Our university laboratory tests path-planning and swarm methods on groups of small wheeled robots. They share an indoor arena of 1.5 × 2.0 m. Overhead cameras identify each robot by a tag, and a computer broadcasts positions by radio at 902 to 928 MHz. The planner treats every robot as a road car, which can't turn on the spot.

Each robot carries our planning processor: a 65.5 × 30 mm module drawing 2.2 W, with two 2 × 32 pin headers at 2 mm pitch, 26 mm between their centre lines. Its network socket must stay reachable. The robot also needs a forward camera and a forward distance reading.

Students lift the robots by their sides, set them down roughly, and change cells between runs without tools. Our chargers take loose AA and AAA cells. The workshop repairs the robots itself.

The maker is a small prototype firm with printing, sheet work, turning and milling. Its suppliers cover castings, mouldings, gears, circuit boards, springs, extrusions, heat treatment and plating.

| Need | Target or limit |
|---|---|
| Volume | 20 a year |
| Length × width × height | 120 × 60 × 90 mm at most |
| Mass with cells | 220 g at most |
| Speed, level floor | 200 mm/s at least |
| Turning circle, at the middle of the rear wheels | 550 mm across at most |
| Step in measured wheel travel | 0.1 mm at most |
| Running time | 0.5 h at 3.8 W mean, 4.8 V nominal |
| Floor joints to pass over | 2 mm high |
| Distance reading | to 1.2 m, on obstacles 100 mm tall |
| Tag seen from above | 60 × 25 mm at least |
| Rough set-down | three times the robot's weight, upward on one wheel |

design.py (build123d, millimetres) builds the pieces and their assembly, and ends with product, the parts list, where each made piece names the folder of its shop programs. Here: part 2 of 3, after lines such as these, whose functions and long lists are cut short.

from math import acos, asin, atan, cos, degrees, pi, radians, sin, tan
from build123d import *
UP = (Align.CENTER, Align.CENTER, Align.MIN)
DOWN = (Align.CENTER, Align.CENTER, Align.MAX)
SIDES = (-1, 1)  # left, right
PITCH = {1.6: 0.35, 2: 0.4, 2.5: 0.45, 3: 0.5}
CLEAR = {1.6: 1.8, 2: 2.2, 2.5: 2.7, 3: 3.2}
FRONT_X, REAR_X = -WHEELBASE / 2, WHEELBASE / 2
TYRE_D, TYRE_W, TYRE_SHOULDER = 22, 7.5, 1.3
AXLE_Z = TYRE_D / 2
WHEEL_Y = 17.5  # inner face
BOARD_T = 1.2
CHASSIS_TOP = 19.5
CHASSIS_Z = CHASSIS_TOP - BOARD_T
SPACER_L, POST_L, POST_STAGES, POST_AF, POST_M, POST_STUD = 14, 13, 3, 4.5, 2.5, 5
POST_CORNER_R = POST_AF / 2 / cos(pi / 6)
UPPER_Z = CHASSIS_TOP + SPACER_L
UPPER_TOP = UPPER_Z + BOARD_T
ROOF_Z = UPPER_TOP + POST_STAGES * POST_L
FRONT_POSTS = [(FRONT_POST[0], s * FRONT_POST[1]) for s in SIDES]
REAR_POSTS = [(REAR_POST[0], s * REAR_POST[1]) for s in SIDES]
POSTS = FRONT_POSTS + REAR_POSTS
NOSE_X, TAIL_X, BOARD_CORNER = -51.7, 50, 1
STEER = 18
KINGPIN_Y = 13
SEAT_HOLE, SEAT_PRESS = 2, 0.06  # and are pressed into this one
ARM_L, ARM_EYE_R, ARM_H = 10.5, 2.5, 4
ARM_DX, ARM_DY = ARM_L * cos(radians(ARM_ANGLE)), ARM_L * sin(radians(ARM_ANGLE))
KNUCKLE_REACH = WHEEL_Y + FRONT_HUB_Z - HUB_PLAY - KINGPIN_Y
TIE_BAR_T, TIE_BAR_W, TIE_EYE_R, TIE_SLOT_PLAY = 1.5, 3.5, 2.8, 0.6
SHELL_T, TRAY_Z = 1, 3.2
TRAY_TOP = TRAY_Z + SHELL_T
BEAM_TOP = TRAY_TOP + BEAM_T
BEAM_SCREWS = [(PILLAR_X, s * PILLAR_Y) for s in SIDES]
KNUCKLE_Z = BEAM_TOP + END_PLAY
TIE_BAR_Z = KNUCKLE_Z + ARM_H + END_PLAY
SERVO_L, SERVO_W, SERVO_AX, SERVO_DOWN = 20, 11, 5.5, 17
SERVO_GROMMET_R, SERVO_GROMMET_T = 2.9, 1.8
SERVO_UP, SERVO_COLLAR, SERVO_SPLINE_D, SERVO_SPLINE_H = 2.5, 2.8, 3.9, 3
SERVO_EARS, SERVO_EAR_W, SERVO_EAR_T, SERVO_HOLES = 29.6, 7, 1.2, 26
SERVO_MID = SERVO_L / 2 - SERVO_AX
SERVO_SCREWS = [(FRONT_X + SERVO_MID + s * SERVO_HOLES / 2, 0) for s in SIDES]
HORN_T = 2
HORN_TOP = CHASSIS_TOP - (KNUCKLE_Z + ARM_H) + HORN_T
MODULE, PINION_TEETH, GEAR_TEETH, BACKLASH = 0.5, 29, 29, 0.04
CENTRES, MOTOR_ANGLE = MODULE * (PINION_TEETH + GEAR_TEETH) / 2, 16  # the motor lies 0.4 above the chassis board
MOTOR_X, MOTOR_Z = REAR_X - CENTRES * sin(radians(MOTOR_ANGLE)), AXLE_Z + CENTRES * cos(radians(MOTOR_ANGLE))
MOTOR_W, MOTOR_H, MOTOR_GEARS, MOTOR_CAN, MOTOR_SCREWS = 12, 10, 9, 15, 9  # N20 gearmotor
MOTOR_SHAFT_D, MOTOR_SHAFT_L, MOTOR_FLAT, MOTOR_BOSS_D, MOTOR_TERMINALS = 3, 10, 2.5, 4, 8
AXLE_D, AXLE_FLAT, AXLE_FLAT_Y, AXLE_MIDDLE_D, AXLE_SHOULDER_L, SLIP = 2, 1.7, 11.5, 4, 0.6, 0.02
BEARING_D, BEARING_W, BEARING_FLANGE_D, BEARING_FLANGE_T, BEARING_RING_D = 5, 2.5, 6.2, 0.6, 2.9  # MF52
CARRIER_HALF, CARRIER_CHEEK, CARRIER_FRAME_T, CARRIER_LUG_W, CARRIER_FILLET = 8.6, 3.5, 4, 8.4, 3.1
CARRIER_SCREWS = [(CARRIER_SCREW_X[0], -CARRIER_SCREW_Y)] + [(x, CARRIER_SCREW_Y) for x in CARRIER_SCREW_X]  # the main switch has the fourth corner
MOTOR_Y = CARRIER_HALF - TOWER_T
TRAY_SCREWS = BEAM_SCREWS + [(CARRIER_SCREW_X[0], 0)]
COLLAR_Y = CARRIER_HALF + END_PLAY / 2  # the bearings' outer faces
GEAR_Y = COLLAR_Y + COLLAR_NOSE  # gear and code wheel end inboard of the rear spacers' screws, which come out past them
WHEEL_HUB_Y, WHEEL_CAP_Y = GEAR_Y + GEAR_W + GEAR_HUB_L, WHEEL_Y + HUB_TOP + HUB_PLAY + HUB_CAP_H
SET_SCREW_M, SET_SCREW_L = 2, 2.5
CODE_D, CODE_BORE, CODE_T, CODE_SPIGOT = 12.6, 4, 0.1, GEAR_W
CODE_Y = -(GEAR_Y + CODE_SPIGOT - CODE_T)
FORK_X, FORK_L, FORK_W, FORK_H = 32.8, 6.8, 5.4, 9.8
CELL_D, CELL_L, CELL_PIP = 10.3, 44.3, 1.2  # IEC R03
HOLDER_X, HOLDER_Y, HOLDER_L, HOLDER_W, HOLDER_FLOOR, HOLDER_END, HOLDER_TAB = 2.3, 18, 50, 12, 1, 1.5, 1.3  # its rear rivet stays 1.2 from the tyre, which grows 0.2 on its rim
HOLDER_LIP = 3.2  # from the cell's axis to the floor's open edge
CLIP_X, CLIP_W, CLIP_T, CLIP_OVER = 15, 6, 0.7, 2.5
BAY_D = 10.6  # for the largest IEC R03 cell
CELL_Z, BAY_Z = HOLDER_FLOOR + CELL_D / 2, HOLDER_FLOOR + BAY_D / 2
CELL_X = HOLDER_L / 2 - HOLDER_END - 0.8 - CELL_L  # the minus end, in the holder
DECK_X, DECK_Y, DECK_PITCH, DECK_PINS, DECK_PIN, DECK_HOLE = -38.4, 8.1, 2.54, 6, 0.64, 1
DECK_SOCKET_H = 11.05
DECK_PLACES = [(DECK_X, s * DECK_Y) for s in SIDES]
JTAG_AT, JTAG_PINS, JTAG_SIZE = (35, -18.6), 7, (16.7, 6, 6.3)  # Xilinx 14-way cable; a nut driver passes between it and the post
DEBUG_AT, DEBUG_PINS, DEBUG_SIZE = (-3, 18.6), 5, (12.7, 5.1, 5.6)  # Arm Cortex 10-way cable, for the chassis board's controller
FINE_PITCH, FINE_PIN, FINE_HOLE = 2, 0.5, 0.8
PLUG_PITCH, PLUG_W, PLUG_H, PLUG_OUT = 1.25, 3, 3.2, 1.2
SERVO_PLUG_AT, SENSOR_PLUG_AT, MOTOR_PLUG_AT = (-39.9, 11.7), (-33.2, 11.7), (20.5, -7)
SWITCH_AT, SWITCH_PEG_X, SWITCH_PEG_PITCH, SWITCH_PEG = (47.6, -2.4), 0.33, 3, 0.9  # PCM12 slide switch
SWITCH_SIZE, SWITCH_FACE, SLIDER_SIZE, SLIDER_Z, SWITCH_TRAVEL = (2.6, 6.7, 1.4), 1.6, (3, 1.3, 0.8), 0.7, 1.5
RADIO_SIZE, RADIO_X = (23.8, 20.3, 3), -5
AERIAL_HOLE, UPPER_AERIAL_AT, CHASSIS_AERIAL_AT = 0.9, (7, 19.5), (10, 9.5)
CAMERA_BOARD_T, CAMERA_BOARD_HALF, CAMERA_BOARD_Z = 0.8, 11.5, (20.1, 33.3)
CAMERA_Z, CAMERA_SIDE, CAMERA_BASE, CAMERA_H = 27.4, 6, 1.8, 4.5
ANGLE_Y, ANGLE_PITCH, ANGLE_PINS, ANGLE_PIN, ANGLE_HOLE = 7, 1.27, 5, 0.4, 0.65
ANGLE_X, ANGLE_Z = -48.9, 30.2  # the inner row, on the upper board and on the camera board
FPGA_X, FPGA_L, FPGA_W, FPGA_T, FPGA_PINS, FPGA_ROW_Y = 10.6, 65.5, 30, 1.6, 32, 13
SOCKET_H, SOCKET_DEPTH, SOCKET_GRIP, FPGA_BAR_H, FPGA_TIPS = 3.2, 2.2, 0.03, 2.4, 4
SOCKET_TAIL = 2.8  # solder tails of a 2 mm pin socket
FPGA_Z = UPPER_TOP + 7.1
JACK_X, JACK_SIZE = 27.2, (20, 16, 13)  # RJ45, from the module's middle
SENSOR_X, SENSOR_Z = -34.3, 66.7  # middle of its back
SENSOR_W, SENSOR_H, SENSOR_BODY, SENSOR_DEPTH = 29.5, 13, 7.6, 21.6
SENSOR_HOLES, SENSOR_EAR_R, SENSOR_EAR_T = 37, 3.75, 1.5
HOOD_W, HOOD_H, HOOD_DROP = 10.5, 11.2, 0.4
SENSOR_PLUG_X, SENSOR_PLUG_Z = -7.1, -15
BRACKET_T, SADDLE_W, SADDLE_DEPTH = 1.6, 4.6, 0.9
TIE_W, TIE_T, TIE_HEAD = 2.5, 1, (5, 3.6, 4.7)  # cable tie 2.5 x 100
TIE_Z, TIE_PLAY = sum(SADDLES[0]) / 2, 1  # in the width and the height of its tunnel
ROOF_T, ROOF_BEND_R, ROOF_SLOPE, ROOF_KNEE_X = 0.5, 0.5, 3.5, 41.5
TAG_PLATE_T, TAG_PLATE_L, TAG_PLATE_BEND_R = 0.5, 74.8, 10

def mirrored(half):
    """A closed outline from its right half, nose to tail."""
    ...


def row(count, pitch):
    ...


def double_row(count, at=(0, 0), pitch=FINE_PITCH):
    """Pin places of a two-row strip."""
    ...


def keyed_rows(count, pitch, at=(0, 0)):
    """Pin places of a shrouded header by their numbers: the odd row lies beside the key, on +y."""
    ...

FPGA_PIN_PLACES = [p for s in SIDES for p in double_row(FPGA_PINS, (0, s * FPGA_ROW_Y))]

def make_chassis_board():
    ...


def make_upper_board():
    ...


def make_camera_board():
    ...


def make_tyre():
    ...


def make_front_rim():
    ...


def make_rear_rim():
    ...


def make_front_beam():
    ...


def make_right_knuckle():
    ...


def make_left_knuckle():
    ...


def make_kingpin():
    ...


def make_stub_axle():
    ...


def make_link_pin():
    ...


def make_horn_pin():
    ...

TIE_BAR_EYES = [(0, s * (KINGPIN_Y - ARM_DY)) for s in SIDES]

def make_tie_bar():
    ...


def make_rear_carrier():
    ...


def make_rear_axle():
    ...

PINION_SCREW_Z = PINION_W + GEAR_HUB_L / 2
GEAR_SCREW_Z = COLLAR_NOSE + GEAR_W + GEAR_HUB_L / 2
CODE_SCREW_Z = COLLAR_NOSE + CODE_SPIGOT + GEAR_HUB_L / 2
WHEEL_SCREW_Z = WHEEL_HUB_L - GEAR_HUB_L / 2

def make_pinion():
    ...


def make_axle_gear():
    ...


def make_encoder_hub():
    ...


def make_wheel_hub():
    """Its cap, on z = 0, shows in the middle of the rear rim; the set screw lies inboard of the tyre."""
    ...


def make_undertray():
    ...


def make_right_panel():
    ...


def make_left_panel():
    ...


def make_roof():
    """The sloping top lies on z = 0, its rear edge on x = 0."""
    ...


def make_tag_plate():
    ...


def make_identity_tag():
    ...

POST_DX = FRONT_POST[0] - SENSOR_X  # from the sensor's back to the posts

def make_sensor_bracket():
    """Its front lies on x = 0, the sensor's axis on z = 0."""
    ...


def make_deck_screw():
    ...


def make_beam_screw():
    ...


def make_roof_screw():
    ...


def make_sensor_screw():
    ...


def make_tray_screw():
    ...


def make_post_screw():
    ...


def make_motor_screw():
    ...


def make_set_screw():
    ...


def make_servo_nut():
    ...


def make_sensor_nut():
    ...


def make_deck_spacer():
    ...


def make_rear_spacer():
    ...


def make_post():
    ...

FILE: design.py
def make_cable_tie():
    """Drawn tight round a post on the origin and the bracket's saddle ahead of it; the head lies on -y."""
    web, corner = BRACKET_T + TIE_T + TIE_PLAY - POST_DX, POST_CORNER_R
    with BuildSketch() as bundle:
        Polygon(*mirrored([(web, SADDLE_W / 2), (SADDLE_DEPTH - corner, SADDLE_W / 2), (0, corner), (POST_AF / 2, corner / 2)]), align=None)
    with BuildPart() as tie:
        extrude(offset(bundle.sketch, TIE_T, mode=Mode.PRIVATE), TIE_W / 2, both=True)
        with Locations((web - TIE_T, -SADDLE_W / 2, 0)):
            Box(*TIE_HEAD, align=(Align.MIN, Align.MAX, Align.CENTER))
        extrude(bundle.sketch, TIE_W, both=True, mode=Mode.SUBTRACT)
    return tie.part


# ---------------------------------------------------------------- bought: drive and steering units

def make_bearing_outer():
    """The flange's underside lies on z = 0."""
    with BuildPart() as ring:
        Cylinder(BEARING_FLANGE_D / 2, BEARING_FLANGE_T, align=UP)
        Cylinder(BEARING_D / 2, BEARING_W - BEARING_FLANGE_T, align=DOWN)
        chamfer(ring.edges().group_by(Axis.Z)[0], 0.1)
        Hole(BEARING_RING_D / 2 + 0.05)
        with Locations((0, 0, BEARING_FLANGE_T)):
            Hole(2.1, 0.15)  # the shield lies below the rings' faces
    return ring.part


def make_bearing_inner():
    with BuildPart() as ring:
        with Locations((0, 0, BEARING_FLANGE_T)):
            Cylinder(BEARING_RING_D / 2, BEARING_W, align=DOWN)
        Hole(AXLE_D / 2)
    return ring.part


def make_motor():
    end = -MOTOR_GEARS - MOTOR_CAN
    with BuildPart() as motor:
        Box(MOTOR_W, MOTOR_H, 1.5, align=DOWN)  # front plate
        with Locations((0, 0, 1 - MOTOR_GEARS)):
            Box(MOTOR_W, MOTOR_H, 1, align=DOWN)
        with Locations(*[(s * (MOTOR_W / 2 - 1.1), s * (1.1 - MOTOR_H / 2), -0.5) for s in SIDES]):
            Cylinder(1, MOTOR_GEARS - 1, align=DOWN)  # posts between the plates
        with Locations((-1.8, -1.8, 0.8 - MOTOR_GEARS)):
            Cylinder(2.9, 3.2, align=UP)  # a middle gear
        Cylinder(MOTOR_BOSS_D / 2, 0.8, align=UP)
        Cylinder(MOTOR_SHAFT_D / 2 + 0.03, 4, mode=Mode.SUBTRACT)
        with GridLocations(MOTOR_SCREWS, 0, 2, 1):
            Cylinder(1.6 / 2, 4, mode=Mode.SUBTRACT)
        with BuildSketch(Plane.XY.offset(-MOTOR_GEARS)):
            Circle(MOTOR_W / 2)
            Rectangle(MOTOR_W + 1, MOTOR_H, mode=Mode.INTERSECT)
        extrude(amount=-MOTOR_CAN)
        with Locations((0, 0, end)):
            Cylinder(2.5, 1, align=DOWN)  # rear bearing
            with GridLocations(MOTOR_TERMINALS, 0, 2, 1):
                Box(0.4, 1.8, 3, align=DOWN)  # terminals
    return motor.part


def make_motor_shaft():
    with BuildPart() as shaft:
        with Locations((0, 0, -4.5)):
            Cylinder(MOTOR_SHAFT_D / 2, MOTOR_SHAFT_L + 4.5, align=UP)
            Cylinder(3.7, 2.8, align=UP)  # the last gear
        with Locations((0, MOTOR_FLAT, 1)):
            Box(MOTOR_SHAFT_D, MOTOR_SHAFT_D, MOTOR_SHAFT_L, align=UP, mode=Mode.SUBTRACT)
    return shaft.part


def make_code_wheel():
    with BuildPart() as wheel:
        Cylinder(CODE_D / 2, CODE_T, align=UP)
        Hole(CODE_BORE / 2)
    return wheel.part


def make_encoder_fork():
    """Its soldered face lies on z = 0; the wheel runs in the gap toward +x."""
    with BuildPart() as fork:
        Box(FORK_L, FORK_W, FORK_H, align=DOWN)
        with Locations((FORK_L / 2, 0, -1.4)):
            Box(FORK_L, 1.2, FORK_H, align=DOWN, mode=Mode.SUBTRACT)
    return fork.part


SERVO_CASE_SCREWS = [(SERVO_MID + x, y, -SERVO_DOWN) for x in row(2, SERVO_L - 2.8) for y in row(2, SERVO_W - 2.8)]


def make_servo_case():
    """The ears' face lies on z = 0, the output on the z axis."""
    with BuildPart() as case:
        with Locations((SERVO_MID, 0, -SERVO_DOWN)):
            Box(SERVO_L, SERVO_W, SERVO_UP + SERVO_DOWN, align=UP)
        fillet(case.edges().filter_by(Axis.Z), 0.9)
        fillet(case.edges().group_by(Axis.Z)[0], 0.3)
        with BuildSketch(Plane.XY.offset(3 - SERVO_DOWN)):  # seam of the floor
            with Locations((SERVO_MID, 0)):
                Rectangle(SERVO_L + 1, SERVO_W + 1)
                RectangleRounded(SERVO_L - 0.4, SERVO_W - 0.4, 0.7, mode=Mode.SUBTRACT)
        extrude(amount=0.2, mode=Mode.SUBTRACT)
        with BuildSketch():
            with Locations((SERVO_MID, 0)):
                RectangleRounded(SERVO_EARS, SERVO_EAR_W, 1)
                with GridLocations(SERVO_HOLES, 0, 2, 1):
                    Circle(CLEAR[2] / 2, mode=Mode.SUBTRACT)
        extrude(amount=-SERVO_EAR_T)
        with Locations((0, 0, -SERVO_DOWN - SERVO_GROMMET_T / 4)):
            Torus(SERVO_GROMMET_R, SERVO_GROMMET_T / 2)  # grommet round the leads
        with Locations((0, 0, SERVO_UP)):
            Cylinder(4.5, SERVO_COLLAR, align=UP)
            with Locations((5, 0)):
                Cylinder(2.3, SERVO_COLLAR, align=UP)  # cover of the third gear
        with Locations((0, 0, SERVO_UP + SERVO_COLLAR)):
            Hole(SERVO_SPLINE_D / 2 + 0.1, 2)
    return case.part


def make_servo_case_screws():
    with BuildPart() as heads:
        with Locations(*SERVO_CASE_SCREWS):
            Cylinder(0.9, 0.4, align=DOWN)
        with Locations(*[(x, y, z - 0.4) for x, y, z in SERVO_CASE_SCREWS]):
            Box(1.2, 0.3, 0.4, mode=Mode.SUBTRACT)
    return heads.part


def make_servo_output():
    with BuildPart() as output:
        with Locations((0, 0, SERVO_UP + SERVO_COLLAR - 2)):
            Cylinder(SERVO_SPLINE_D / 2, 2 + SERVO_SPLINE_H, align=UP)
        with Locations((0, 0, SERVO_UP + SERVO_COLLAR + 0.4)):
            with PolarLocations(SERVO_SPLINE_D / 2, 15):
                Box(0.4, 0.35, SERVO_SPLINE_H, align=UP, mode=Mode.SUBTRACT)  # spline
    return output.part


def make_servo_horn():
    low = SERVO_UP + SERVO_COLLAR + 0.4
    with BuildPart() as horn:
        with Locations((0, 0, low)):
            Cylinder(3, HORN_TOP - low, align=UP)
        with BuildSketch(Plane.XY.offset(HORN_TOP)):
            SlotCenterPoint((ARM_DX / 2, 0), (ARM_DX, 0), 2 * ARM_EYE_R)
            with Locations((ARM_DX, 0)):
                Circle(SEAT_HOLE / 2, mode=Mode.SUBTRACT)  # the horn's own hole, reamed out at assembly
        extrude(amount=-HORN_T)
        add(make_servo_output(), mode=Mode.SUBTRACT)
        with Locations((0, 0, HORN_TOP)):
            Cylinder(1.6, 0.8, align=UP)
        with Locations((0, 0, HORN_TOP + 0.8)):
            for turn in (0, 90):
                Box(1.8, 0.4, 1, rotation=(0, 0, turn), mode=Mode.SUBTRACT)
    return horn.part


# ---------------------------------------------------------------- bought: cells, connectors, electronics

def make_cell():
    with BuildPart() as cell:
        Cylinder(CELL_D / 2, CELL_L - CELL_PIP, align=UP)
        fillet(cell.edges().filter_by(GeomType.CIRCLE), 0.45)
        Cylinder(3.7 / 2, CELL_L, align=UP)
    return cell.part


def make_holder_contacts():
    """Button at +x, conical spring at -x, each with a solder tab."""
    inner, wire = HOLDER_L / 2 - HOLDER_END, 0.5
    fitted = CELL_X + inner + 0.2  # the spring presses on the cell
    with BuildPart() as spring:
        Cone(3.4, 2, fitted, align=UP)
        Cone(3.4 - wire, 2 - wire, fitted, align=UP, mode=Mode.SUBTRACT)
    with BuildPart() as contacts:
        for s in SIDES:
            with Locations((s * (inner - 0.15), 0, CELL_Z)):
                Cylinder(4, 0.3, rotation=(0, 90, 0))
            with Locations((s * (inner - 0.15), 0, 0)):
                Box(0.3, 3, CELL_Z, align=UP)
            with Locations((s * (inner + HOLDER_L / 2 + HOLDER_TAB) / 2, 0, 0)):
                Box(HOLDER_END + HOLDER_TAB, 3, 0.3, align=UP)
            with Locations((s * (inner + 0.9), 0, CELL_Z)):
                Cylinder(1.2, 1.8, rotation=(0, 90, 0))  # rivet
        with Locations((inner - 0.4, 0, CELL_Z)):
            Cylinder(1.7, 0.8, rotation=(0, 90, 0))
        with Locations(Location((-inner, 0, CELL_Z), (0, 90, 0))):
            add(spring.part)
    return contacts.part


def make_cell_holder():
    """Open toward -y, where the cell is changed."""
    inner = HOLDER_L / 2 - HOLDER_END
    with BuildPart() as holder:
        with BuildSketch(Plane.YZ):
            Rectangle(HOLDER_W, CELL_Z + CELL_D / 2, align=(Align.CENTER, Align.MIN))
        extrude(amount=HOLDER_L / 2, both=True)
        fillet(holder.edges().filter_by(Axis.X).group_by(Axis.Z)[-1], CELL_D / 2)
        with Locations((0, 0, BAY_Z)):
            Cylinder(BAY_D / 2, 2 * inner, rotation=(0, 90, 0), mode=Mode.SUBTRACT)
            Box(2 * inner, HOLDER_W, CELL_D, align=UP, mode=Mode.SUBTRACT)
        with Locations((0, -HOLDER_W / 2, HOLDER_FLOOR + 0.6)):
            Box(2 * inner, HOLDER_W, CELL_D, align=UP, mode=Mode.SUBTRACT)
        with Locations((0, -HOLDER_LIP)):
            Box(2 * inner, HOLDER_W, CELL_D, align=(Align.CENTER, Align.MAX, Align.MIN), mode=Mode.SUBTRACT)
        with BuildSketch(Plane.YZ.offset(CLIP_X)):  # a finger over the cell, past its middle
            with Locations((0, BAY_Z)):
                Circle(BAY_D / 2 + CLIP_T)
                Circle(BAY_D / 2, mode=Mode.SUBTRACT)
            with Locations((-CLIP_OVER, BAY_Z)):
                Rectangle(CELL_D, CELL_D, align=(Align.MIN, Align.MIN), mode=Mode.INTERSECT)
        extrude(amount=CLIP_W / 2, both=True)
        for s in SIDES:  # ways for the contacts
            with Locations((s * (inner - 0.15), 0, 0)):
                Box(0.3, 3, CELL_Z, align=UP, mode=Mode.SUBTRACT)
            with Locations((s * HOLDER_L / 2, 0, 0)):
                Box(2 * HOLDER_END, 3, 0.3, align=UP, mode=Mode.SUBTRACT)
            with Locations((s * (inner + 0.9), 0, CELL_Z)):
                Cylinder(1.2, 1.8, rotation=(0, 90, 0), mode=Mode.SUBTRACT)
    return holder.part


DECK_ROW = [(x, 0) for x in row(DECK_PINS, DECK_PITCH)]
DECK_MATE = 6  # length of pin above the header's bar


def make_deck_header_pins():
    with BuildPart() as pins:
        with Locations(*[(x, y, -3) for x, y in DECK_ROW]):
            Box(DECK_PIN, DECK_PIN, 3 + DECK_PITCH + DECK_MATE, align=UP)
    return pins.part


def make_deck_header():
    with BuildPart() as bar:
        with BuildSketch():
            with Locations(*DECK_ROW):
                RectangleRounded(DECK_PITCH + 0.1, DECK_PITCH, 0.5)
                Rectangle(DECK_PIN, DECK_PIN, mode=Mode.SUBTRACT)
        extrude(amount=DECK_PITCH)
    return bar.part


def make_deck_socket():
    """It hangs from z = 0."""
    with BuildPart() as socket:
        Box(DECK_PINS * DECK_PITCH + 0.3, DECK_PITCH, DECK_SOCKET_H, align=DOWN)
        with Locations(*[(x, y, -DECK_SOCKET_H) for x, y in DECK_ROW]):
            Box(DECK_PIN, DECK_PIN, DECK_MATE + 0.5, align=UP, mode=Mode.SUBTRACT)
    return socket.part


def make_deck_socket_tails():
    with BuildPart() as tails:
        with Locations(*DECK_ROW):
            Cylinder(0.35, BOARD_T + 2, align=UP)
        with Locations(*[(x, y, BOARD_T) for x, y in DECK_ROW]):
            Cone(0.8, 0.35, 1.3, align=UP)  # solder
    return tails.part


def make_module_socket():
    with BuildPart() as socket:
        Box(FPGA_PINS * FINE_PITCH + 0.4, 2 * FINE_PITCH, SOCKET_H, align=UP)
        with Locations(*[(x, y, SOCKET_H) for x, y in double_row(FPGA_PINS)]):
            Box(FINE_PIN, FINE_PIN - SOCKET_GRIP, SOCKET_DEPTH, align=DOWN, mode=Mode.SUBTRACT)
        with Locations(*double_row(FPGA_PINS)):
            Box(FINE_PIN, FINE_PIN, SOCKET_TAIL, align=DOWN)
    return socket.part


def make_module_board():
    with BuildPart() as board:
        with BuildSketch():
            Rectangle(FPGA_L, FPGA_W)
            with Locations(*FPGA_PIN_PLACES):
                Rectangle(FINE_PIN, FINE_PIN, mode=Mode.SUBTRACT)
        extrude(amount=FPGA_T)
    return board.part


def make_module_pins():
    below = FPGA_Z - (UPPER_TOP + SOCKET_H - SOCKET_DEPTH)
    with BuildPart() as pins:
        with Locations(*[(x, y, -below) for x, y in FPGA_PIN_PLACES]):
            Box(FINE_PIN, FINE_PIN, below + FPGA_T + FPGA_TIPS, align=UP)
    return pins.part


def make_module_solder():
    with BuildPart() as joint:
        Cone(0.8, 0.4, 1, align=UP)
        Box(FINE_PIN, FINE_PIN, 1, align=UP, mode=Mode.SUBTRACT)
    with BuildPart() as solder:
        with Locations(*[(x, y, FPGA_T) for x, y in FPGA_PIN_PLACES]):
            add(joint.part)
    return solder.part


def make_module_bars():
    with BuildPart() as bars:
        with BuildSketch():
            with GridLocations(FINE_PITCH, 2 * FPGA_ROW_Y, FPGA_PINS, 2):
                Rectangle(FINE_PITCH - 0.3, 2 * FINE_PITCH)
            with GridLocations(0, 2 * FPGA_ROW_Y, 1, 2):
                Rectangle(FPGA_PINS * FINE_PITCH, 2 * FINE_PITCH - 0.6)
            with Locations(*FPGA_PIN_PLACES):
                Rectangle(FINE_PIN, FINE_PIN, mode=Mode.SUBTRACT)
        extrude(amount=-FPGA_BAR_H)
    return bars.part


def make_module_chips():
    with BuildPart() as chips:
        for x, y, length, width, height in ((-25.3, 0, 13, 20, 1.2), (5.6, 0, 10.2, 20, 1.6), (15.4, 0, 2.6, 13, 1.8)):  # flash, memory, filter
            with Locations((x, y, FPGA_T)):
                Box(length, width, height, align=UP)
        with Locations((12.4, 0, FPGA_T)):
            with GridLocations(0, 1.6, 1, 11):
                Box(1.6, 0.8, 0.6, align=UP)  # terminating resistors
    return chips.part


def make_module_processor():
    with BuildPart() as chip:
        with Locations((-9.2, 0, FPGA_T)):
            Box(17, 17, 1.8, align=UP)
        chamfer(chip.edges().group_by(Axis.Z)[-1], 0.3)
    return chip.part


def make_module_jack():
    length, width, height = JACK_SIZE
    mouth = JACK_X + length / 2
    with BuildPart() as jack:
        with Locations((JACK_X, 0, FPGA_T)):
            Box(length, width, height, align=UP)
        fillet(jack.edges().filter_by(Axis.X).group_by(Axis.Z)[-1], 0.4)
        with Locations((mouth, 0, FPGA_T + 4.4)):
            Box(30, 11.9, 6.9, align=UP, mode=Mode.SUBTRACT)  # RJ45 mouth, IEC 60603-7
        with Locations((mouth, 0, FPGA_T + 1.4)):
            Box(30, 4.2, 3, align=UP, mode=Mode.SUBTRACT)
        with BuildSketch(Plane.XZ):  # the shield's folded flaps
            Polygon(*[(JACK_X + x, FPGA_T + height - z) for x, z in ((-9.6, 0.4), (-7.6, 2.8), (0.4, 2.8), (2.4, 0.4))], align=None)
        extrude(amount=width / 2 + 0.25, both=True)
        with Locations((mouth, 0, FPGA_T + 4.4)):
            Box(30, 11.9, 6.9, align=UP, mode=Mode.SUBTRACT)
        sides = [Plane((mouth, s * width / 2, FPGA_T + z), x_dir=(1, 0, 0), z_dir=(0, s, 0)) for s in SIDES for z in (4, 9)]
        tops = [Plane((mouth, s * 3, FPGA_T + height)) for s in SIDES]
        with Locations(*sides, *tops):  # earthing fingers, each in its window
            with Locations((-3.6, 0)):
                Box(6.4, 3, 1, mode=Mode.SUBTRACT)
            with Locations(Location((-3, 0, -0.1), (0, 8, 0))):
                Box(5.4, 1.8, 0.5)
    return jack.part


def header_shroud(size, pins):
    length, width, height = size
    with BuildPart() as shroud:
        Box(length, width, height, align=UP)
        with Locations((0, 0, 1.8)):
            Box(length - 1.6, width - 1.4, height, align=UP, mode=Mode.SUBTRACT)
            with Locations((0, width / 2)):
                Box(width / 2, 2, height, align=UP, mode=Mode.SUBTRACT)  # key
        add(pins, mode=Mode.SUBTRACT)
    return shroud.part


def header_pins(size, count, pitch, pin):
    with BuildPart() as pins:
        with Locations(*[(x, y, -BOARD_T - 0.5) for x, y in keyed_rows(count, pitch)]):
            Box(pin, pin, BOARD_T + 0.2 + size[2], align=UP)
    return pins.part


def make_programming_header():
    return header_shroud(JTAG_SIZE, make_programming_pins())


def make_programming_pins():
    return header_pins(JTAG_SIZE, JTAG_PINS, FINE_PITCH, FINE_PIN)


def make_debug_header():
    return header_shroud(DEBUG_SIZE, make_debug_pins())


def make_debug_pins():
    return header_pins(DEBUG_SIZE, DEBUG_PINS, ANGLE_PITCH, ANGLE_PIN)


def lead_socket(ways):
    with BuildPart() as socket:
        Box(ways * PLUG_PITCH + 1.4, PLUG_W, PLUG_H, align=UP)
        add(lead_plug(ways), mode=Mode.SUBTRACT)
    return socket.part


def lead_plug(ways):
    with BuildPart() as plug:
        with Locations((0, 0, 0.8)):
            Box(ways * PLUG_PITCH + 0.4, PLUG_W - 1.2, PLUG_H + PLUG_OUT - 0.8, align=UP)
            with Locations((0, PLUG_W / 2 - 0.6)):
                Box(1, 0.6, PLUG_H + PLUG_OUT - 0.8, align=UP)  # key
    return plug.part


def make_motor_socket():
    return lead_socket(2)


def make_motor_plug():
    return lead_plug(2)


def make_sensor_socket():
    return lead_socket(3)


def make_sensor_lead_plug():
    return lead_plug(3)


def make_servo_socket():
    return lead_socket(4)


def make_servo_plug():
    return lead_plug(4)


def make_main_switch():
    """It opens toward +x, at the tail."""
    length, width, height = SLIDER_SIZE
    with BuildPart() as switch:
        with Locations((SWITCH_FACE, 0)):
            Box(*SWITCH_SIZE, align=(Align.MAX, Align.CENTER, Align.MIN))
        with Locations((SWITCH_FACE, 0, SLIDER_Z)):
            Box(length, width + SWITCH_TRAVEL, height + 2 * SLIP, mode=Mode.SUBTRACT)
        with Locations(*[(SWITCH_PEG_X, y) for y in row(2, SWITCH_PEG_PITCH)]):
            Cylinder(0.75 / 2, 0.5, align=DOWN)
    return switch.part


def make_switch_slider():
    with BuildPart() as slider:
        with Locations((SWITCH_FACE + SLIP, 0, SLIDER_Z)):
            Box(*SLIDER_SIZE)
        chamfer(slider.edges().filter_by(Axis.Z).group_by(Axis.X)[-1], 0.2)
    return slider.part


def make_radio_module():
    """It hangs from z = 0."""
    length, width, height = RADIO_SIZE
    with BuildPart() as radio:
        Box(length, width, 0.8, align=DOWN)
        Box(length - 2, width - 3, height, align=DOWN)  # shield
    return radio.part


def make_camera():
    with BuildPart() as camera:
        Box(CAMERA_SIDE, CAMERA_SIDE, CAMERA_BASE, align=UP)
        with Locations((0, 0, CAMERA_BASE)):
            Cone(CAMERA_SIDE / 2 - 0.1, 2.3, CAMERA_H - CAMERA_BASE - 0.3, align=UP)
    return camera.part


def make_camera_window():
    with BuildPart() as window:
        with Locations((0, 0, CAMERA_H)):
            Cylinder(2.3, 0.3, align=DOWN)
    return window.part


def make_camera_header_pins():
    """Each pin runs down from the upper board and forward through the camera board."""
    tip_x, tip_z = NOSE_X - 0.7, UPPER_TOP + 0.7
    with BuildPart() as pins:
        for k in (0, 1):
            x, z = ANGLE_X + k * ANGLE_PITCH, ANGLE_Z - k * ANGLE_PITCH
            with Locations(*[(x + ANGLE_PIN / 2, y, z - ANGLE_PIN / 2) for y in row(ANGLE_PINS, ANGLE_PITCH)]):
                Box(ANGLE_PIN, ANGLE_PIN, tip_z - z, align=(Align.MAX, Align.CENTER, Align.MIN))
                Box(x - tip_x, ANGLE_PIN, ANGLE_PIN, align=(Align.MAX, Align.CENTER, Align.MIN))
    return pins.part


def make_camera_header():
    with BuildPart() as bar:
        with Locations((NOSE_X + CAMERA_BOARD_T, 0, ANGLE_Z - ANGLE_PITCH / 2)):
            Box(1.4, ANGLE_PINS * ANGLE_PITCH, 2.8, align=(Align.MIN, Align.CENTER, Align.CENTER))
        add(make_camera_header_pins(), mode=Mode.SUBTRACT)
    return bar.part


HOODS = [(s * (SENSOR_W - HOOD_W) / 2, -HOOD_DROP) for s in SIDES]


def make_range_sensor():
    """Its back lies on x = 0; it looks toward -x."""
    with BuildPart() as sensor:
        with BuildSketch(Plane.YZ):
            RectangleRounded(SENSOR_W, SENSOR_H, 0.5)
        extrude(amount=-SENSOR_BODY)
        with BuildSketch(Plane.YZ):
            SlotCenterToCenter(SENSOR_HOLES, 2 * SENSOR_EAR_R)
            with GridLocations(SENSOR_HOLES, 0, 2, 1):
                Circle(CLEAR[3] / 2, mode=Mode.SUBTRACT)
        extrude(amount=-SENSOR_EAR_T)
        with BuildSketch(Plane.YZ):
            with Locations(*HOODS):
                RectangleRounded(HOOD_W, HOOD_H, 1)
        extrude(amount=-SENSOR_DEPTH)
        with BuildSketch(Plane.YZ):  # web between the hoods
            with Locations((0, -HOOD_DROP)):
                Rectangle(SENSOR_W - HOOD_W, HOOD_H - 2)
        extrude(amount=6 - SENSOR_DEPTH)
        with BuildSketch(Plane.YZ.offset(-SENSOR_DEPTH)):
            with Locations(*HOODS):
                RectangleRounded(HOOD_W - 1.6, HOOD_H - 1.6, 0.5)
        extrude(amount=3, mode=Mode.SUBTRACT)
    return sensor.part


def make_sensor_lenses():
    with BuildPart() as lenses:
        with Locations(*[Location((3 - SENSOR_DEPTH, y, z), (0, -90, 0)) for y, z in HOODS]):
            Cylinder(4, 1.8, align=UP)
        fillet(lenses.edges().group_by(Axis.X)[0], 1.6)
    return lenses.part


def make_sensor_board():
    with BuildPart() as tab:
        with Locations((SENSOR_PLUG_X + 3, 0, -SENSOR_H / 2)):
            Box(1.2, 10, 5.9, align=DOWN)
    return tab.part


def make_sensor_connector():
    """JST PH, three ways."""
    with BuildPart() as connector:
        with Locations((SENSOR_PLUG_X, 0, -SENSOR_H / 2)):
            Box(4.8, 8, 5.9, align=DOWN)
        with Locations((SENSOR_PLUG_X, 0, SENSOR_PLUG_Z)):
            Box(3.6, 6.8, 3, align=UP)
    return connector.part


def across(x, y, z, side, spin=0):
    """A place whose z axis points to that side of the car; pieces of one spin have their flats and set screws the same way."""
    return Location((x, y, z), (-90, 0, 0)) * Rot(0, 0, spin) * Rot(0, 90 - side * 90, 0)


if __name__ == "__main__":
    axle_spin, motor_spin = -90 - MOTOR_ANGLE, 90 - MOTOR_ANGLE + 7.5 * 360 / PINION_TEETH  # a tooth faces a gap
    on_axle = lambda y, side: across(REAR_X, y, AXLE_Z, side, axle_spin)
    on_motor = lambda y: across(MOTOR_X, y, MOTOR_Z, 1, motor_spin)
    set_screw_at = lambda flat, z: Location((0, flat + SET_SCREW_L, z), (-90, 0, 0))
    under = lambda x, y, z: Location((x, y, z), (180, 0, 0))
    front_wheels = [across(FRONT_X, s * WHEEL_Y, AXLE_Z, s) for s in SIDES]
    rear_wheels = [on_axle(s * WHEEL_Y, s) for s in SIDES]
    wheel_hubs = [on_axle(s * WHEEL_CAP_Y, -s) for s in SIDES]
    bearings = [on_axle(s * (COLLAR_Y - BEARING_FLANGE_T), s) for s in SIDES]
    holders = [
        Location((HOLDER_X, -HOLDER_Y, CHASSIS_TOP)),
        Location((HOLDER_X, -HOLDER_Y, CHASSIS_Z), (0, 180, 0)),
        Location((HOLDER_X, HOLDER_Y, CHASSIS_Z), (180, 0, 0)),
        Location((HOLDER_X, HOLDER_Y, CHASSIS_TOP), (0, 0, 180)),
    ]
    servo, module, sensor = under(FRONT_X, 0, CHASSIS_TOP), Pos(FPGA_X, 0, FPGA_Z), Pos(SENSOR_X, 0, SENSOR_Z)
    camera = Plane((NOSE_X + CAMERA_BOARD_T, 0, CAMERA_Z), x_dir=(0, -1, 0), z_dir=(-1, 0, 0)).location
    roof = Location((ROOF_KNEE_X, 0, ROOF_Z), (0, ROOF_SLOPE, 0))

    tyre, front_rim, rear_rim, wheel_hub = make_tyre(), make_front_rim(), make_rear_rim(), make_wheel_hub()
    kingpin, stub_axle, link_pin, set_screw = make_kingpin(), make_stub_axle(), make_link_pin(), make_set_screw()
    bearing_outer, bearing_inner, motor_screw = make_bearing_outer(), make_bearing_inner(), make_motor_screw()
    cell, holder, contacts, radio = make_cell(), make_cell_holder(), make_holder_contacts(), make_radio_module()
    deck_header, deck_pins, deck_socket, deck_tails = make_deck_header(), make_deck_header_pins(), make_deck_socket(), make_deck_socket_tails()
    module_socket, camera_header, camera_pins = make_module_socket(), make_camera_header(), make_camera_header_pins()
    spacer, rear_spacer, stage, tie = make_deck_spacer(), make_rear_spacer(), make_post(), make_cable_tie()
    deck_screw, post_screw, roof_screw, tray_screw = make_deck_screw(), make_post_screw(), make_roof_screw(), make_tray_screw()
    beam_screw, sensor_screw, sensor_nut, servo_nut = make_beam_screw(), make_sensor_screw(), make_sensor_nut(), make_servo_nut()

    assembly = Compound(children=[
        Pos(0, 0, CHASSIS_Z) * make_chassis_board(),  # Chassis board-1
        *[place * holder for place in holders],  # Cell holder
        *[place * contacts for place in holders],  # Holder contacts
        *[place * Location((CELL_X, 0, CELL_Z), (0, 90, 0)) * cell for place in holders],  # Cell
        *[Pos(RADIO_X, 0, z) * radio for z in (CHASSIS_Z, UPPER_Z)],  # Radio module
        Pos(FORK_X, CODE_Y - CODE_T / 2, CHASSIS_Z) * make_encoder_fork(),  # Encoder fork-1
        *[Pos(x, y, CHASSIS_TOP) * deck_header for x, y in DECK_PLACES],  # Deck header
        *[Pos(x, y, CHASSIS_TOP) * deck_pins for x, y in DECK_PLACES],  # Deck header pins
        Pos(*MOTOR_PLUG_AT, CHASSIS_TOP) * make_motor_socket(),  # Motor socket-1
        Pos(*MOTOR_PLUG_AT, CHASSIS_TOP) * make_motor_plug(),  # Motor plug-1
        Pos(*SWITCH_AT, CHASSIS_TOP) * make_main_switch(),  # Main switch-1
        Pos(*SWITCH_AT, CHASSIS_TOP) * Pos(0, SWITCH_TRAVEL / 2) * make_switch_slider(),  # Switch slider-1
        *[Pos(x, y, CHASSIS_TOP) * spacer for x, y in FRONT_POSTS],  # Deck spacer
        *[Pos(x, y, CHASSIS_TOP) * rear_spacer for x, y in REAR_POSTS],  # Rear spacer
        *[under(x, y, CHASSIS_Z) * post_screw for x, y in POSTS],  # Post screw

        make_rear_carrier(),  # Rear carrier-1
        *[Pos(x, y, CHASSIS_TOP) * deck_screw for x, y in CARRIER_SCREWS],  # Deck screw
        *[place * bearing_outer for place in bearings],  # Bearing outer ring
        *[place * bearing_inner for place in bearings],  # Bearing inner ring
        on_axle(0, 1) * make_rear_axle(),  # Rear axle-1
        on_axle(COLLAR_Y, 1) * make_axle_gear(),  # Axle gear-1
        on_axle(COLLAR_Y, 1) * set_screw_at(AXLE_FLAT - AXLE_D / 2, GEAR_SCREW_Z) * set_screw,  # Set screw-1
        on_axle(-COLLAR_Y, -1) * make_encoder_hub(),  # Encoder hub-1
        on_axle(-COLLAR_Y, -1) * set_screw_at(AXLE_FLAT - AXLE_D / 2, CODE_SCREW_Z) * set_screw,  # Set screw-2
        on_axle(CODE_Y, -1) * make_code_wheel(),  # Code wheel-1
        across(MOTOR_X, MOTOR_Y, MOTOR_Z, 1) * make_motor(),  # Motor-1
        on_motor(MOTOR_Y) * make_motor_shaft(),  # Motor shaft-1
        *[across(MOTOR_X + x, CARRIER_HALF, MOTOR_Z, 1) * motor_screw for x in row(2, MOTOR_SCREWS)],  # Motor screw

        on_motor(GEAR_Y) * make_pinion(),  # Pinion-1
        on_motor(GEAR_Y) * set_screw_at(MOTOR_FLAT - MOTOR_SHAFT_D / 2, PINION_SCREW_Z) * set_screw,  # Set screw-3
        *[place * wheel_hub for place in wheel_hubs],  # Wheel hub
        *[place * set_screw_at(AXLE_FLAT - AXLE_D / 2, WHEEL_SCREW_Z) * set_screw for place in wheel_hubs],  # Set screw
        *[place * rear_rim for place in rear_wheels],  # Rear rim

        servo * make_servo_case(),  # Servo case-1
        servo * make_servo_case_screws(),  # Servo case screws-1
        servo * make_servo_output(),  # Servo output-1
        servo * make_servo_horn(),  # Servo horn-1
        *[Pos(x, y, CHASSIS_TOP + SERVO_EAR_T) * deck_screw for x, y in SERVO_SCREWS],  # Deck screw
        *[under(x, y, CHASSIS_Z) * Rot(0, 0, 30) * servo_nut for x, y in SERVO_SCREWS],  # Servo nut
        Pos(0, 0, TRAY_TOP) * make_front_beam(),  # Front beam-1
        *[Pos(x, y, CHASSIS_TOP) * beam_screw for x, y in BEAM_SCREWS],  # Beam screw
        Pos(FRONT_X, -KINGPIN_Y, KNUCKLE_Z) * make_left_knuckle(),  # Left knuckle-1
        Pos(FRONT_X, KINGPIN_Y, KNUCKLE_Z) * make_right_knuckle(),  # Right knuckle-1
        *[Pos(FRONT_X, s * KINGPIN_Y, BEAM_TOP) * kingpin for s in SIDES],  # Kingpin
        Pos(FRONT_X + ARM_DX, 0, TIE_BAR_Z) * make_tie_bar(),  # Tie bar-1
        *[Pos(FRONT_X + ARM_DX, y, KNUCKLE_Z + ARM_H) * link_pin for _, y in TIE_BAR_EYES],  # Link pin
        Pos(FRONT_X + ARM_DX, 0, KNUCKLE_Z + ARM_H) * make_horn_pin(),  # Horn pin-1
        *[across(FRONT_X, s * (KINGPIN_Y + KNUCKLE_REACH), AXLE_Z, s) * stub_axle for s in SIDES],  # Stub axle
        *[place * front_rim for place in front_wheels],  # Front rim
        *[place * tyre for place in front_wheels + rear_wheels],  # Tyre

        Pos(0, 0, UPPER_Z) * make_upper_board(),  # Upper board-1
        *[Pos(x, y, UPPER_Z) * deck_socket for x, y in DECK_PLACES],  # Deck socket
        *[Pos(x, y, UPPER_Z) * deck_tails for x, y in DECK_PLACES],  # Deck socket tails
        *[Pos(FPGA_X, s * FPGA_ROW_Y, UPPER_TOP) * module_socket for s in SIDES],  # Module socket
        Pos(*JTAG_AT, UPPER_TOP) * make_programming_header(),  # Programming header-1
        Pos(*JTAG_AT, UPPER_TOP) * make_programming_pins(),  # Programming pins-1
        Pos(*DEBUG_AT, UPPER_TOP) * make_debug_header(),  # Debug header-1
        Pos(*DEBUG_AT, UPPER_TOP) * make_debug_pins(),  # Debug pins-1
        Pos(*SERVO_PLUG_AT, UPPER_TOP) * make_servo_socket(),  # Servo socket-1
        Pos(*SERVO_PLUG_AT, UPPER_TOP) * make_servo_plug(),  # Servo plug-1
        Pos(*SENSOR_PLUG_AT, UPPER_TOP) * make_sensor_socket(),  # Sensor socket-1
        Pos(*SENSOR_PLUG_AT, UPPER_TOP) * make_sensor_lead_plug(),  # Sensor lead plug-1
        camera * make_camera_board(),  # Camera board-1
        camera * Pos(0, 0, CAMERA_BOARD_T) * make_camera(),  # Camera-1
        camera * Pos(0, 0, CAMERA_BOARD_T) * make_camera_window(),  # Camera window-1
        *[Pos(0, s * ANGLE_Y, 0) * camera_header for s in SIDES],  # Camera header
        *[Pos(0, s * ANGLE_Y, 0) * camera_pins for s in SIDES],  # Camera header pins
        module * make_module_board(),  # Module board-1
        module * make_module_pins(),  # Module pins-1
        module * make_module_solder(),  # Module solder-1
        module * make_module_bars(),  # Module bars-1
        module * make_module_chips(),  # Module chips-1
        module * make_module_processor(),  # Module processor-1
        module * make_module_jack(),  # Module jack-1

        *[Pos(x, y, UPPER_TOP + k * POST_L) * stage for k in range(POST_STAGES) for x, y in POSTS],  # Post
        sensor * make_sensor_bracket(),  # Sensor bracket-1
        sensor * make_range_sensor(),  # Range sensor-1
        sensor * make_sensor_lenses(),  # Sensor lenses-1
        sensor * make_sensor_board(),  # Sensor board-1
        sensor * make_sensor_connector(),  # Sensor connector-1
        *[sensor * Location((-SENSOR_EAR_T, y, 0), (0, -90, 0)) * sensor_screw for y in row(2, SENSOR_HOLES)],  # Sensor screw
        *[sensor * Location((BRACKET_T, y, 0), (0, 90, 30)) * sensor_nut for y in row(2, SENSOR_HOLES)],  # Sensor nut
        *[Location((x, y, SENSOR_Z + TIE_Z), (180 * (y > 0), 0, 0)) * tie for x, y in FRONT_POSTS],  # Cable tie
        roof * make_roof(),  # Roof-1
        *[Pos(x, y, ROOF_Z + ROOF_T) * post_screw for x, y in FRONT_POSTS],  # Post screw
        roof * Pos(0, 0, ROOF_T) * make_tag_plate(),  # Tag plate-1
        roof * Pos(0, 0, ROOF_T + TAG_PLATE_T) * make_identity_tag(),  # Identity tag-1
        *[Pos(x, y, ROOF_Z + ROOF_T + TAG_PLATE_T) * roof_screw for x, y in REAR_POSTS],  # Roof screw

        Pos(0, 0, TRAY_Z) * make_undertray(),  # Undertray-1
        make_left_panel(),  # Left panel-1
        make_right_panel(),  # Right panel-1
        *[under(x, y, TRAY_Z) * tray_screw for x, y in TRAY_SCREWS],  # Tray screw
    ])

    def made(name, material, finish, **more):
        return {name: {"folder": name.lower().replace(" ", "_"), "material": material, "finish": finish, **more}}

    def unit(bought, parts, **more):
        """The parts of one bought unit: name, material, finish, grams."""
        return {name: {"bought": bought, "material": material, "finish": finish, "grams": grams, **more.get(name, {})} for name, material, finish, grams in parts}

    def copies(name, *numbers):
        return [f"{name}-{n}" for n in numbers]

    thread = lambda male, d, start, end: {"male": male, "d": d, "pitch": PITCH[d], "from": list(start), "to": list(end)}
    stud = lambda d, length, start=0: thread(True, d, (0, 0, -start), (0, 0, -length))
    post_threads = {"threads": [stud(POST_M, POST_STUD), thread(False, POST_M, (0, 0, POST_L), (0, 0, POST_L - POST_STUD - 1.5))]}
    spacer_threads = {"threads": [thread(False, POST_M, (0, 0, z), (0, 0, SPACER_L / 2)) for z in (0, SPACER_L)]}
    put = lambda names, way=None, travel=20: {"put": [names] if isinstance(names, str) else names, **({"from": way, "travel": travel} if way else {})}
    above, below, ahead, behind, left, right = [0, 0, 1], [0, 0, -1], [-1, 0, 0], [1, 0, 0], [0, -1, 0], [0, 1, 0]
    hinge = lambda name, on, moves, at, axis, **more: {"name": name, "type": "hinge", "on": on, "moves": moves, "at": list(at), "axis": axis, **more}
    wire = lambda d, colour, *points: {"d": d, "finish": f"{colour} plastic", "through": [["chassis", *map(list, p if len(p) == 2 else [p])] for p in points]}
    module_parts = [f"Module {part}-1" for part in ("board", "pins", "solder", "bars", "chips", "processor", "jack")]
    plug_top, sensor_plug, servo_floor = UPPER_TOP + PLUG_H + PLUG_OUT, (SENSOR_X + SENSOR_PLUG_X, SENSOR_Z + SENSOR_PLUG_Z), CHASSIS_TOP + SERVO_DOWN
    terminal_y, link_x = MOTOR_Y - MOTOR_GEARS - MOTOR_CAN - 2, FRONT_X + ARM_DX
    ratio, panels = GEAR_TEETH / PINION_TEETH, [(1, -1, "Left panel-1"), (2, 1, "Right panel-1")]
    onto_flat = [cos(radians(MOTOR_ANGLE)), 0, sin(radians(MOTOR_ANGLE))]

    product = {
        "name": "Micro car, a wheeled swarm research robot",
        "yearly": 20,
        "pieces": {
            **made("Chassis board", "FR4", "#2c6b45 plastic"),
            **made("Upper board", "FR4", "#2c6b45 plastic"),
            **made("Camera board", "FR4", "#2c6b45 plastic"),
            **made("Rear carrier", "aluminium 6061-T6", "black anodised"),
            **made("Rear axle", "stainless steel 420", "stainless steel"),
            **made("Axle gear", "aluminium 7075-T6", "aluminium"),
            **made("Pinion", "brass C360", "brass"),
            **made("Encoder hub", "aluminium 6061-T6", "aluminium"),
            **made("Wheel hub", "aluminium 6061-T6", "black anodised"),
            **made("Front beam", "acetal (POM)", "black plastic"),
            **made("Left knuckle", "acetal (POM)", "white plastic"),
            **made("Right knuckle", "acetal (POM)", "white plastic"),
            **made("Tie bar", "acetal (POM)", "white plastic"),
            **made("Kingpin", "PA6", "white plastic"),
            **made("Link pin", "brass C360", "brass"),
            **made("Horn pin", "brass C360", "brass"),
            **made("Stub axle", "free-cutting steel 11SMnPb30", "blackened steel"),
            **made("Front rim", "resin", "black plastic"),
            **made("Rear rim", "resin", "black plastic"),
            **made("Tyre", "rubber NR", "#303030 rubber"),
            **made("Undertray", "ABS", "#2e2a20 plastic"),
            **made("Left panel", "PA12", "#2e2a20 plastic"),
            **made("Right panel", "PA12", "#2e2a20 plastic"),
            **made("Sensor bracket", "PA12", "white plastic"),
            **made("Roof", "aluminium 5052-H32", "aluminium"),
            **made("Tag plate", "ABS", "black plastic"),
            **made("Identity tag", "card", "white"),
            # Screws in metal get a removable thread locker, except those that touch ABS; those in acetal hold by friction.
            "Deck screw": {"bought": "ISO7045 M2x5"},
            "Beam screw": {"bought": "ISO7045 M2x6", "finish": "blackened steel"},
            "Roof screw": {"bought": "ISO7045 M2.5x6"},
            "Sensor screw": {"bought": "ISO7045 M3x6"},
            "Set screw": {"bought": "ISO4026 M2x2.5"},
            "Servo nut": {"bought": "ISO4032 M2"},
            "Sensor nut": {"bought": "ISO4032 M3"},
            "Cell": {"bought": "NiMH cell AAA, IEC HR03, 1.2 V, 0.8 Ah", "material": "steel", "finish": "#3a3426 paint", "grams": 12},
            **unit("wafer head screw M2 x 5, cross recess", [("Tray screw", "steel", "blackened steel", 0.17)], **{"Tray screw": {"threads": [stud(2, 5)]}}),
            **unit("wafer head screw M2.5 x 5, head 4 x 0.6, cross recess", [("Post screw", "steel", "zinc steel", 0.25)], **{"Post screw": {"threads": [stud(POST_M, 5)]}}),
            **unit("countersunk screw M1.6 x 3, cross recess", [("Motor screw", "steel", "zinc steel", 0.06)], **{"Motor screw": {"threads": [stud(1.6, 3, 0.8)]}}),
            **unit("hexagon standoff M2.5 x 14, female-female, 4.5 across flats, aluminium", [("Deck spacer", "aluminium", "aluminium", 0.52)], **{"Deck spacer": spacer_threads}),
            **unit("round standoff M2.5 x 14, female-female, 4.5 across, aluminium", [("Rear spacer", "aluminium", "aluminium", 0.46)], **{"Rear spacer": spacer_threads}),
            **unit("male-female hexagon standoff M2.5 x 13 + 5, 4.5 across flats, aluminium", [("Post", "aluminium", "aluminium", 0.6)], **{"Post": post_threads}),
            **unit("cable tie 2.5 x 100, nylon, 80 N", [("Cable tie", "pa66", "white plastic", 0.1)], **{"Cable tie": {"flexible": True}}),
            **unit("flanged ball bearing MF52ZZ, 2 x 5 x 2.5", [("Bearing outer ring", "steel", "steel", 0.2), ("Bearing inner ring", "steel", "steel", 0.06)]),
            **unit("micro metal gear motor N20, medium power, 75:1, 6 V, 290 rpm, 0.076 N m and 0.67 A at stall", [("Motor", "steel", "zinc steel", 8.5), ("Motor shaft", "steel", "steel", 1.5)],
                   **{"Motor": {"threads": [thread(False, 1.6, (x, 0, 0), (x, 0, -1.5)) for x in row(2, MOTOR_SCREWS)]}}),
            **unit("encoder code wheel, 200 lines, etched, 12.6 x 4 x 0.1", [("Code wheel", "stainless steel", "stainless steel", 0.08)]),
            **unit("optical quadrature encoder fork, 150 lines an inch, 3.3 V", [("Encoder fork", "PC", "black plastic", 0.5)]),
            **unit("hobby servo sub-micro 6 g, 4.8 to 6 V, 0.07 N m, with potentiometer feedback lead", [
                ("Servo case", "pa6, glass-filled", "black plastic", 5.2), ("Servo case screws", "steel", "zinc steel", 0.03),
                ("Servo output", "pom", "white plastic", 0.2), ("Servo horn", "pom", "white plastic", 0.3)]),
            **unit("battery holder 1 x AAA, surface mount, 1.5 V", [("Cell holder", "pa6", "black plastic", 1.9), ("Holder contacts", "spring steel, nickel plated", "nickel", 0.5)],
                   **{"Holder contacts": {"flexible": True}}),
            **unit("slide switch PCM12, side action, surface mount, 12 V, 0.3 A", [("Main switch", "stainless steel", "nickel", 0.08), ("Switch slider", "pa6", "black plastic", 0.01)]),
            **unit("radio module Wi.232DTS, 902 to 928 MHz, 3.3 V", [("Radio module", "FR4", "nickel", 2.2)]),
            **unit("stacking pin strip, 6 ways, 2.54 mm pitch, 6 mm mating length", [("Deck header", "pbt", "black plastic", 0.12), ("Deck header pins", "brass, gold flash", "gold", 0.24)]),
            **unit("pin socket 1x6, 2.54 mm pitch, 11.05 mm high", [("Deck socket", "pbt", "#2a2c2c plastic", 0.55), ("Deck socket tails", "phosphor bronze, tinned", "nickel", 0.1)]),
            **unit("pin socket 2x32, 2 mm pitch, 3.2 mm high", [("Module socket", "pbt", "#3c3e40 plastic", 1.8)]),
            **unit("shrouded header 2x7, 2 mm pitch, keyed", [("Programming header", "pbt", "black plastic", 0.45), ("Programming pins", "brass, gold flash", "gold", 0.23)]),
            **unit("shrouded header 2x5, 1.27 mm pitch, keyed", [("Debug header", "pbt", "black plastic", 0.25), ("Debug pins", "brass, gold flash", "gold", 0.1)]),
            **unit("pin header 2x5, 1.27 mm pitch, angled", [("Camera header", "pbt", "black plastic", 0.04), ("Camera header pins", "brass, gold flash", "gold", 0.12)]),
            **unit("keyed connector, 2 ways, 1.25 mm pitch, 1 A", [("Motor socket", "pa6", "black plastic", 0.06), ("Motor plug", "pa6", "black plastic", 0.04)]),
            **unit("keyed connector, 3 ways, 1.25 mm pitch, 1 A", [("Sensor socket", "pa6", "black plastic", 0.08), ("Sensor lead plug", "pa6", "black plastic", 0.05)]),
            **unit("keyed connector, 4 ways, 1.25 mm pitch, 1 A", [("Servo socket", "pa6", "black plastic", 0.1), ("Servo plug", "pa6", "black plastic", 0.06)]),
            **unit("camera module TCM8230MD, 640 x 480, 2.5 V", [("Camera", "pbt", "black plastic", 0.2), ("Camera window", "glass", "#5fa58a plastic", 0.01)]),
            **unit("FPGA module Virtex-4 FX12, 65.5 x 30, 2.2 W", [
                ("Module board", "FR4", "#a8935c plastic", 6.2), ("Module pins", "brass, gold flash", "gold", 3.3), ("Module solder", "tin", "nickel", 0.8),
                ("Module bars", "pbt", "#2a2c2c plastic", 1.4), ("Module chips", "epoxy", "black plastic", 1.4), ("Module processor", "copper, nickel plated", "#8c8868 paint", 1.5),
                ("Module jack", "brass, nickel plated", "nickel", 4.5)]),
            **unit("infrared range sensor GP2Y0A02, 5 V, 33 mA", [
                ("Range sensor", "ABS", "#262624 plastic", 3.8), ("Sensor lenses", "acrylic", "#1c1420 plastic", 0.3),
                ("Sensor board", "phenolic laminate", "#8a6a30 plastic", 0.5), ("Sensor connector", "pa6", "white plastic", 0.3)]),
        },
        "bodies": {
            "chassis": ["Chassis board-1"],
            "rear axle": ["Rear axle-1", "Axle gear-1", "Encoder hub-1", "Code wheel-1", *copies("Set screw", 1, 2, 4, 5), *copies("Bearing inner ring", 1, 2),
                          *copies("Wheel hub", 1, 2), *copies("Rear rim", 1, 2), *copies("Tyre", 3, 4)],
            "motor shaft": ["Motor shaft-1", "Pinion-1", "Set screw-3"],
            "horn": ["Servo output-1", "Servo horn-1", "Horn pin-1"],
            "left knuckle": ["Left knuckle-1", "Stub axle-1", "Link pin-1"],
            "right knuckle": ["Right knuckle-1", "Stub axle-2", "Link pin-2"],
            "tie bar": ["Tie bar-1"],
            "left wheel": ["Front rim-1", "Tyre-1"],
            "right wheel": ["Front rim-2", "Tyre-2"],
            "slider": ["Switch slider-1"],
        },
        "joins": [
            *[[name, "Chassis board-1", "solder"] for name in (*copies("Holder contacts", 1, 2, 3, 4), "Radio module-1", "Encoder fork-1", *copies("Deck header pins", 1, 2), "Motor socket-1", "Main switch-1")],
            *[[name, "Upper board-1", "solder"] for name in ("Radio module-2", *copies("Deck socket tails", 1, 2), *copies("Module socket", 1, 2), *copies("Camera header pins", 1, 2), "Programming pins-1", "Debug pins-1", "Servo socket-1", "Sensor socket-1")],
            *[[name, "Camera board-1", "solder"] for name in ("Camera-1", *copies("Camera header pins", 1, 2))],
            *[[f"Cell-{n}", f"Cell holder-{n}", "snap"] for n in (1, 2, 3, 4)],
            *[["Module pins-1", name, "press"] for name in copies("Module socket", 1, 2)],  # plugged into sprung contacts, and pulled out by hand
            ["Code wheel-1", "Encoder hub-1", "glue"],
            *[[f"Rear rim-{n}", f"Wheel hub-{n}", "glue"] for n in (1, 2)],  # the wheel comes off with its hub, by the set screw
            *[[f"Tyre-{n}", rim, "press"] for n, rim in enumerate((*copies("Front rim", 1, 2), *copies("Rear rim", 1, 2)), 1)],  # stretched over the bead
            *[[name, "Front beam-1", "press"] for name in copies("Kingpin", 1, 2)],
            *[[f"{pin}-{n}", knuckle, "press"] for pin in ("Stub axle", "Link pin") for n, knuckle in ((1, "Left knuckle-1"), (2, "Right knuckle-1"))],
            ["Horn pin-1", "Servo horn-1", "press"],
            *[[f"Cable tie-{n}", name, "tie"] for n in (1, 2) for name in (f"Post-{n + 8}", "Sensor bracket-1")],
            ["Tag plate-1", "Roof-1", "glue"],  # double-sided tape; for service the upper deck lifts off whole, after the four screws under the spacers
            ["Identity tag-1", "Tag plate-1", "glue"],  # double-sided tape
            *[[panel, f"Rear spacer-{n}", "snap"] for n, _, panel in panels],
        ],
        "joints": [
            hinge("rear axle", "chassis", "rear axle", (REAR_X, 0, AXLE_Z), left),
            hinge("motor", "chassis", "motor shaft", (MOTOR_X, MOTOR_Y, MOTOR_Z), left),
            hinge("steering", "chassis", "horn", (FRONT_X, 0, CHASSIS_TOP - SERVO_UP - SERVO_COLLAR), above, range=[-STEER, STEER]),  # the controller's; the knuckles' stops lie beyond it
            hinge("left kingpin", "chassis", "left knuckle", (FRONT_X, -KINGPIN_Y, AXLE_Z), above),
            hinge("right kingpin", "chassis", "right knuckle", (FRONT_X, KINGPIN_Y, AXLE_Z), above),
            hinge("tie bar", "left knuckle", "tie bar", (link_x, TIE_BAR_EYES[0][1], TIE_BAR_Z + TIE_BAR_T / 2), above),
            hinge("left wheel", "left knuckle", "left wheel", (FRONT_X, -WHEEL_Y - TYRE_W / 2, AXLE_Z), left),
            hinge("right wheel", "right knuckle", "right wheel", (FRONT_X, WHEEL_Y + TYRE_W / 2, AXLE_Z), left),
            {"name": "main switch", "type": "slide", "on": "chassis", "moves": "slider", "at": [SWITCH_AT[0] + SWITCH_FACE, SWITCH_AT[1] + SWITCH_TRAVEL / 2, CHASSIS_TOP + SLIDER_Z], "axis": left,
             "range": [0, SWITCH_TRAVEL], "holds_by": ["Switch slider-1", "Main switch-1"]},  # 0 is on; the switch's own detent keeps it
        ],
        "loops": [
            {"between": ["tie bar", "right knuckle"], "at": [link_x, TIE_BAR_EYES[1][1], TIE_BAR_Z + TIE_BAR_T / 2], "axis": above},
            {"between": ["tie bar", "horn"], "type": "slot", "along": behind, "at": [link_x, 0, TIE_BAR_Z + TIE_BAR_T / 2], "axis": above},
        ],
        "couples": [{"follows": "motor", "drive": "rear axle", "ratio": -ratio, "between": ["Pinion-1", "Axle gear-1"]}],
        "rolls": {"along": ahead, "wheels": [["left wheel", "Tyre-1"], ["right wheel", "Tyre-2"], ["rear axle", "Tyre-3"], ["rear axle", "Tyre-4"]], "driven_by": "rear axle"},
        "drives": [
            {"joint": "rear axle", "by": ["Motor-1", "Motor shaft-1"], "rated": 0.011, "peak": 0.044, "speed": 1040},  # 200 mm/s
            {"joint": "steering", "by": ["Servo case-1", "Servo output-1"], "rated": 0.023, "peak": 0.07, "speed": 500},
        ],
        # Rails: VM, from four NiMH cells in series (4.8 V, 0.8 Ah, 0.45 ohm with fuse, transistors and contacts): 4.4 V at the 0.9 A mean, 3.85 V at the 2.1 A peak, when motor and servo both stall.
        #   Alkaline cells fit too (6 V when fresh), and reach the cut-off sooner. A 1.5 A resettable fuse and two transistors back to back carry VM; a reversed pack leaves them off.
        #   The main switch starts them, and a supervisor holds them on until VM has lain under 3.7 V for a second; then the car stays off until it is switched off and on.
        #   Step-down converters: chassis board 3.3 V, 0.15 A; upper board 3.3 V, 0.4 A; 2.5 V, 0.25 A; 1.2 V, 0.5 A. Camera board: 1.5 V, 0.03 A, linear.
        #   Buck-boost converter on the upper board: 5 V, 0.55 A at the peak, from any VM over 2.5 V.
        # Motor: VM, 0.5 A at stall and 205 rpm unloaded at 4.3 V, DRV8837 bridge, two leads from the motor socket; the bridge sleeps unless the controller enables it.
        # Encoder: 3.3 V, soldered to the chassis board, on the controller's quadrature input.
        # Servo: 5 V, 0.5 A at stall, four leads (supply, ground, pulse, wiper) from the servo socket, through the right deck connector to the controller.
        # Range sensor: 5 V behind a filter, 33 mA, three leads from the sensor socket, through the right deck connector to an analogue input.
        # The controller's serial-wire debug lines and reset come up through the deck connectors to the debug header.
        # Each radio has a quarter-wave wire aerial. The car has no brake, fan or stop button.
        "cables": [
            *[wire(1, colour, ((sensor_plug[0], y, sensor_plug[1]), below), (sensor_plug[0] + 2.5, y + 2.5, 47.6), (SENSOR_PLUG_AT[0] + x - 0.6, SENSOR_PLUG_AT[1] - 2.5, 43.2), ((SENSOR_PLUG_AT[0] + x, SENSOR_PLUG_AT[1], plug_top), below))
              for colour, y, x in zip(("red", "black", "white"), row(3, 2), row(3, -PLUG_PITCH))],
            *[wire(0.9, colour, ((FRONT_X + 0.76 * x, 0, servo_floor), above), ((SERVO_PLUG_AT[0] + x, 6, 41.8), right), ((SERVO_PLUG_AT[0] + x, SERVO_PLUG_AT[1], plug_top), below))
              for colour, x in zip(("black", "red", "white", "grey"), row(4, PLUG_PITCH))],
            *[wire(0.7, colour, ((MOTOR_X + s * MOTOR_TERMINALS / 2, terminal_y, MOTOR_Z + 0.9), above), ((MOTOR_X + s * MOTOR_TERMINALS / 2, terminal_y + 5, 31), right),
                   ((MOTOR_X - 8.5, MOTOR_PLUG_AT[1] + s, 31), ahead), ((MOTOR_PLUG_AT[0] - s * PLUG_PITCH / 2, MOTOR_PLUG_AT[1], CHASSIS_TOP + PLUG_H + PLUG_OUT), below))
              for colour, s in zip(("red", "black"), SIDES)],
            wire(0.9, "white", ((*UPPER_AERIAL_AT, UPPER_TOP), above), ((12, 21, 38), behind), ((44, 21, 38), behind), ((47, 19.5, 41), above), (38, 18, 43.5), (29, 17.5, 44.5), (20, 17, 48), (11.4, 17, 51.2)),
            wire(0.9, "white", ((*CHASSIS_AERIAL_AT, CHASSIS_Z), below), ((4, 8, 9), ahead), ((-14, 8, 9), ahead), ((-21, 0, 9), left), ((-14, -8, 9), behind), ((12, -8, 9), behind)),
        ],
        "order": [
            put("Chassis board-1"),
            put(["Cell holder-1", "Holder contacts-1", "Cell holder-4", "Holder contacts-4"], above),
            put(["Cell holder-2", "Holder contacts-2", "Cell holder-3", "Holder contacts-3"], below),
            put(["Radio module-1", "Encoder fork-1"], below),
            put([*copies("Deck header", 1, 2), *copies("Deck header pins", 1, 2), "Motor socket-1"], above),
            put(["Main switch-1", "Switch slider-1"], above),
            put([*copies("Deck spacer", 1, 2), *copies("Rear spacer", 1, 2)], above),
            put(copies("Post screw", 1, 2, 3, 4), below),
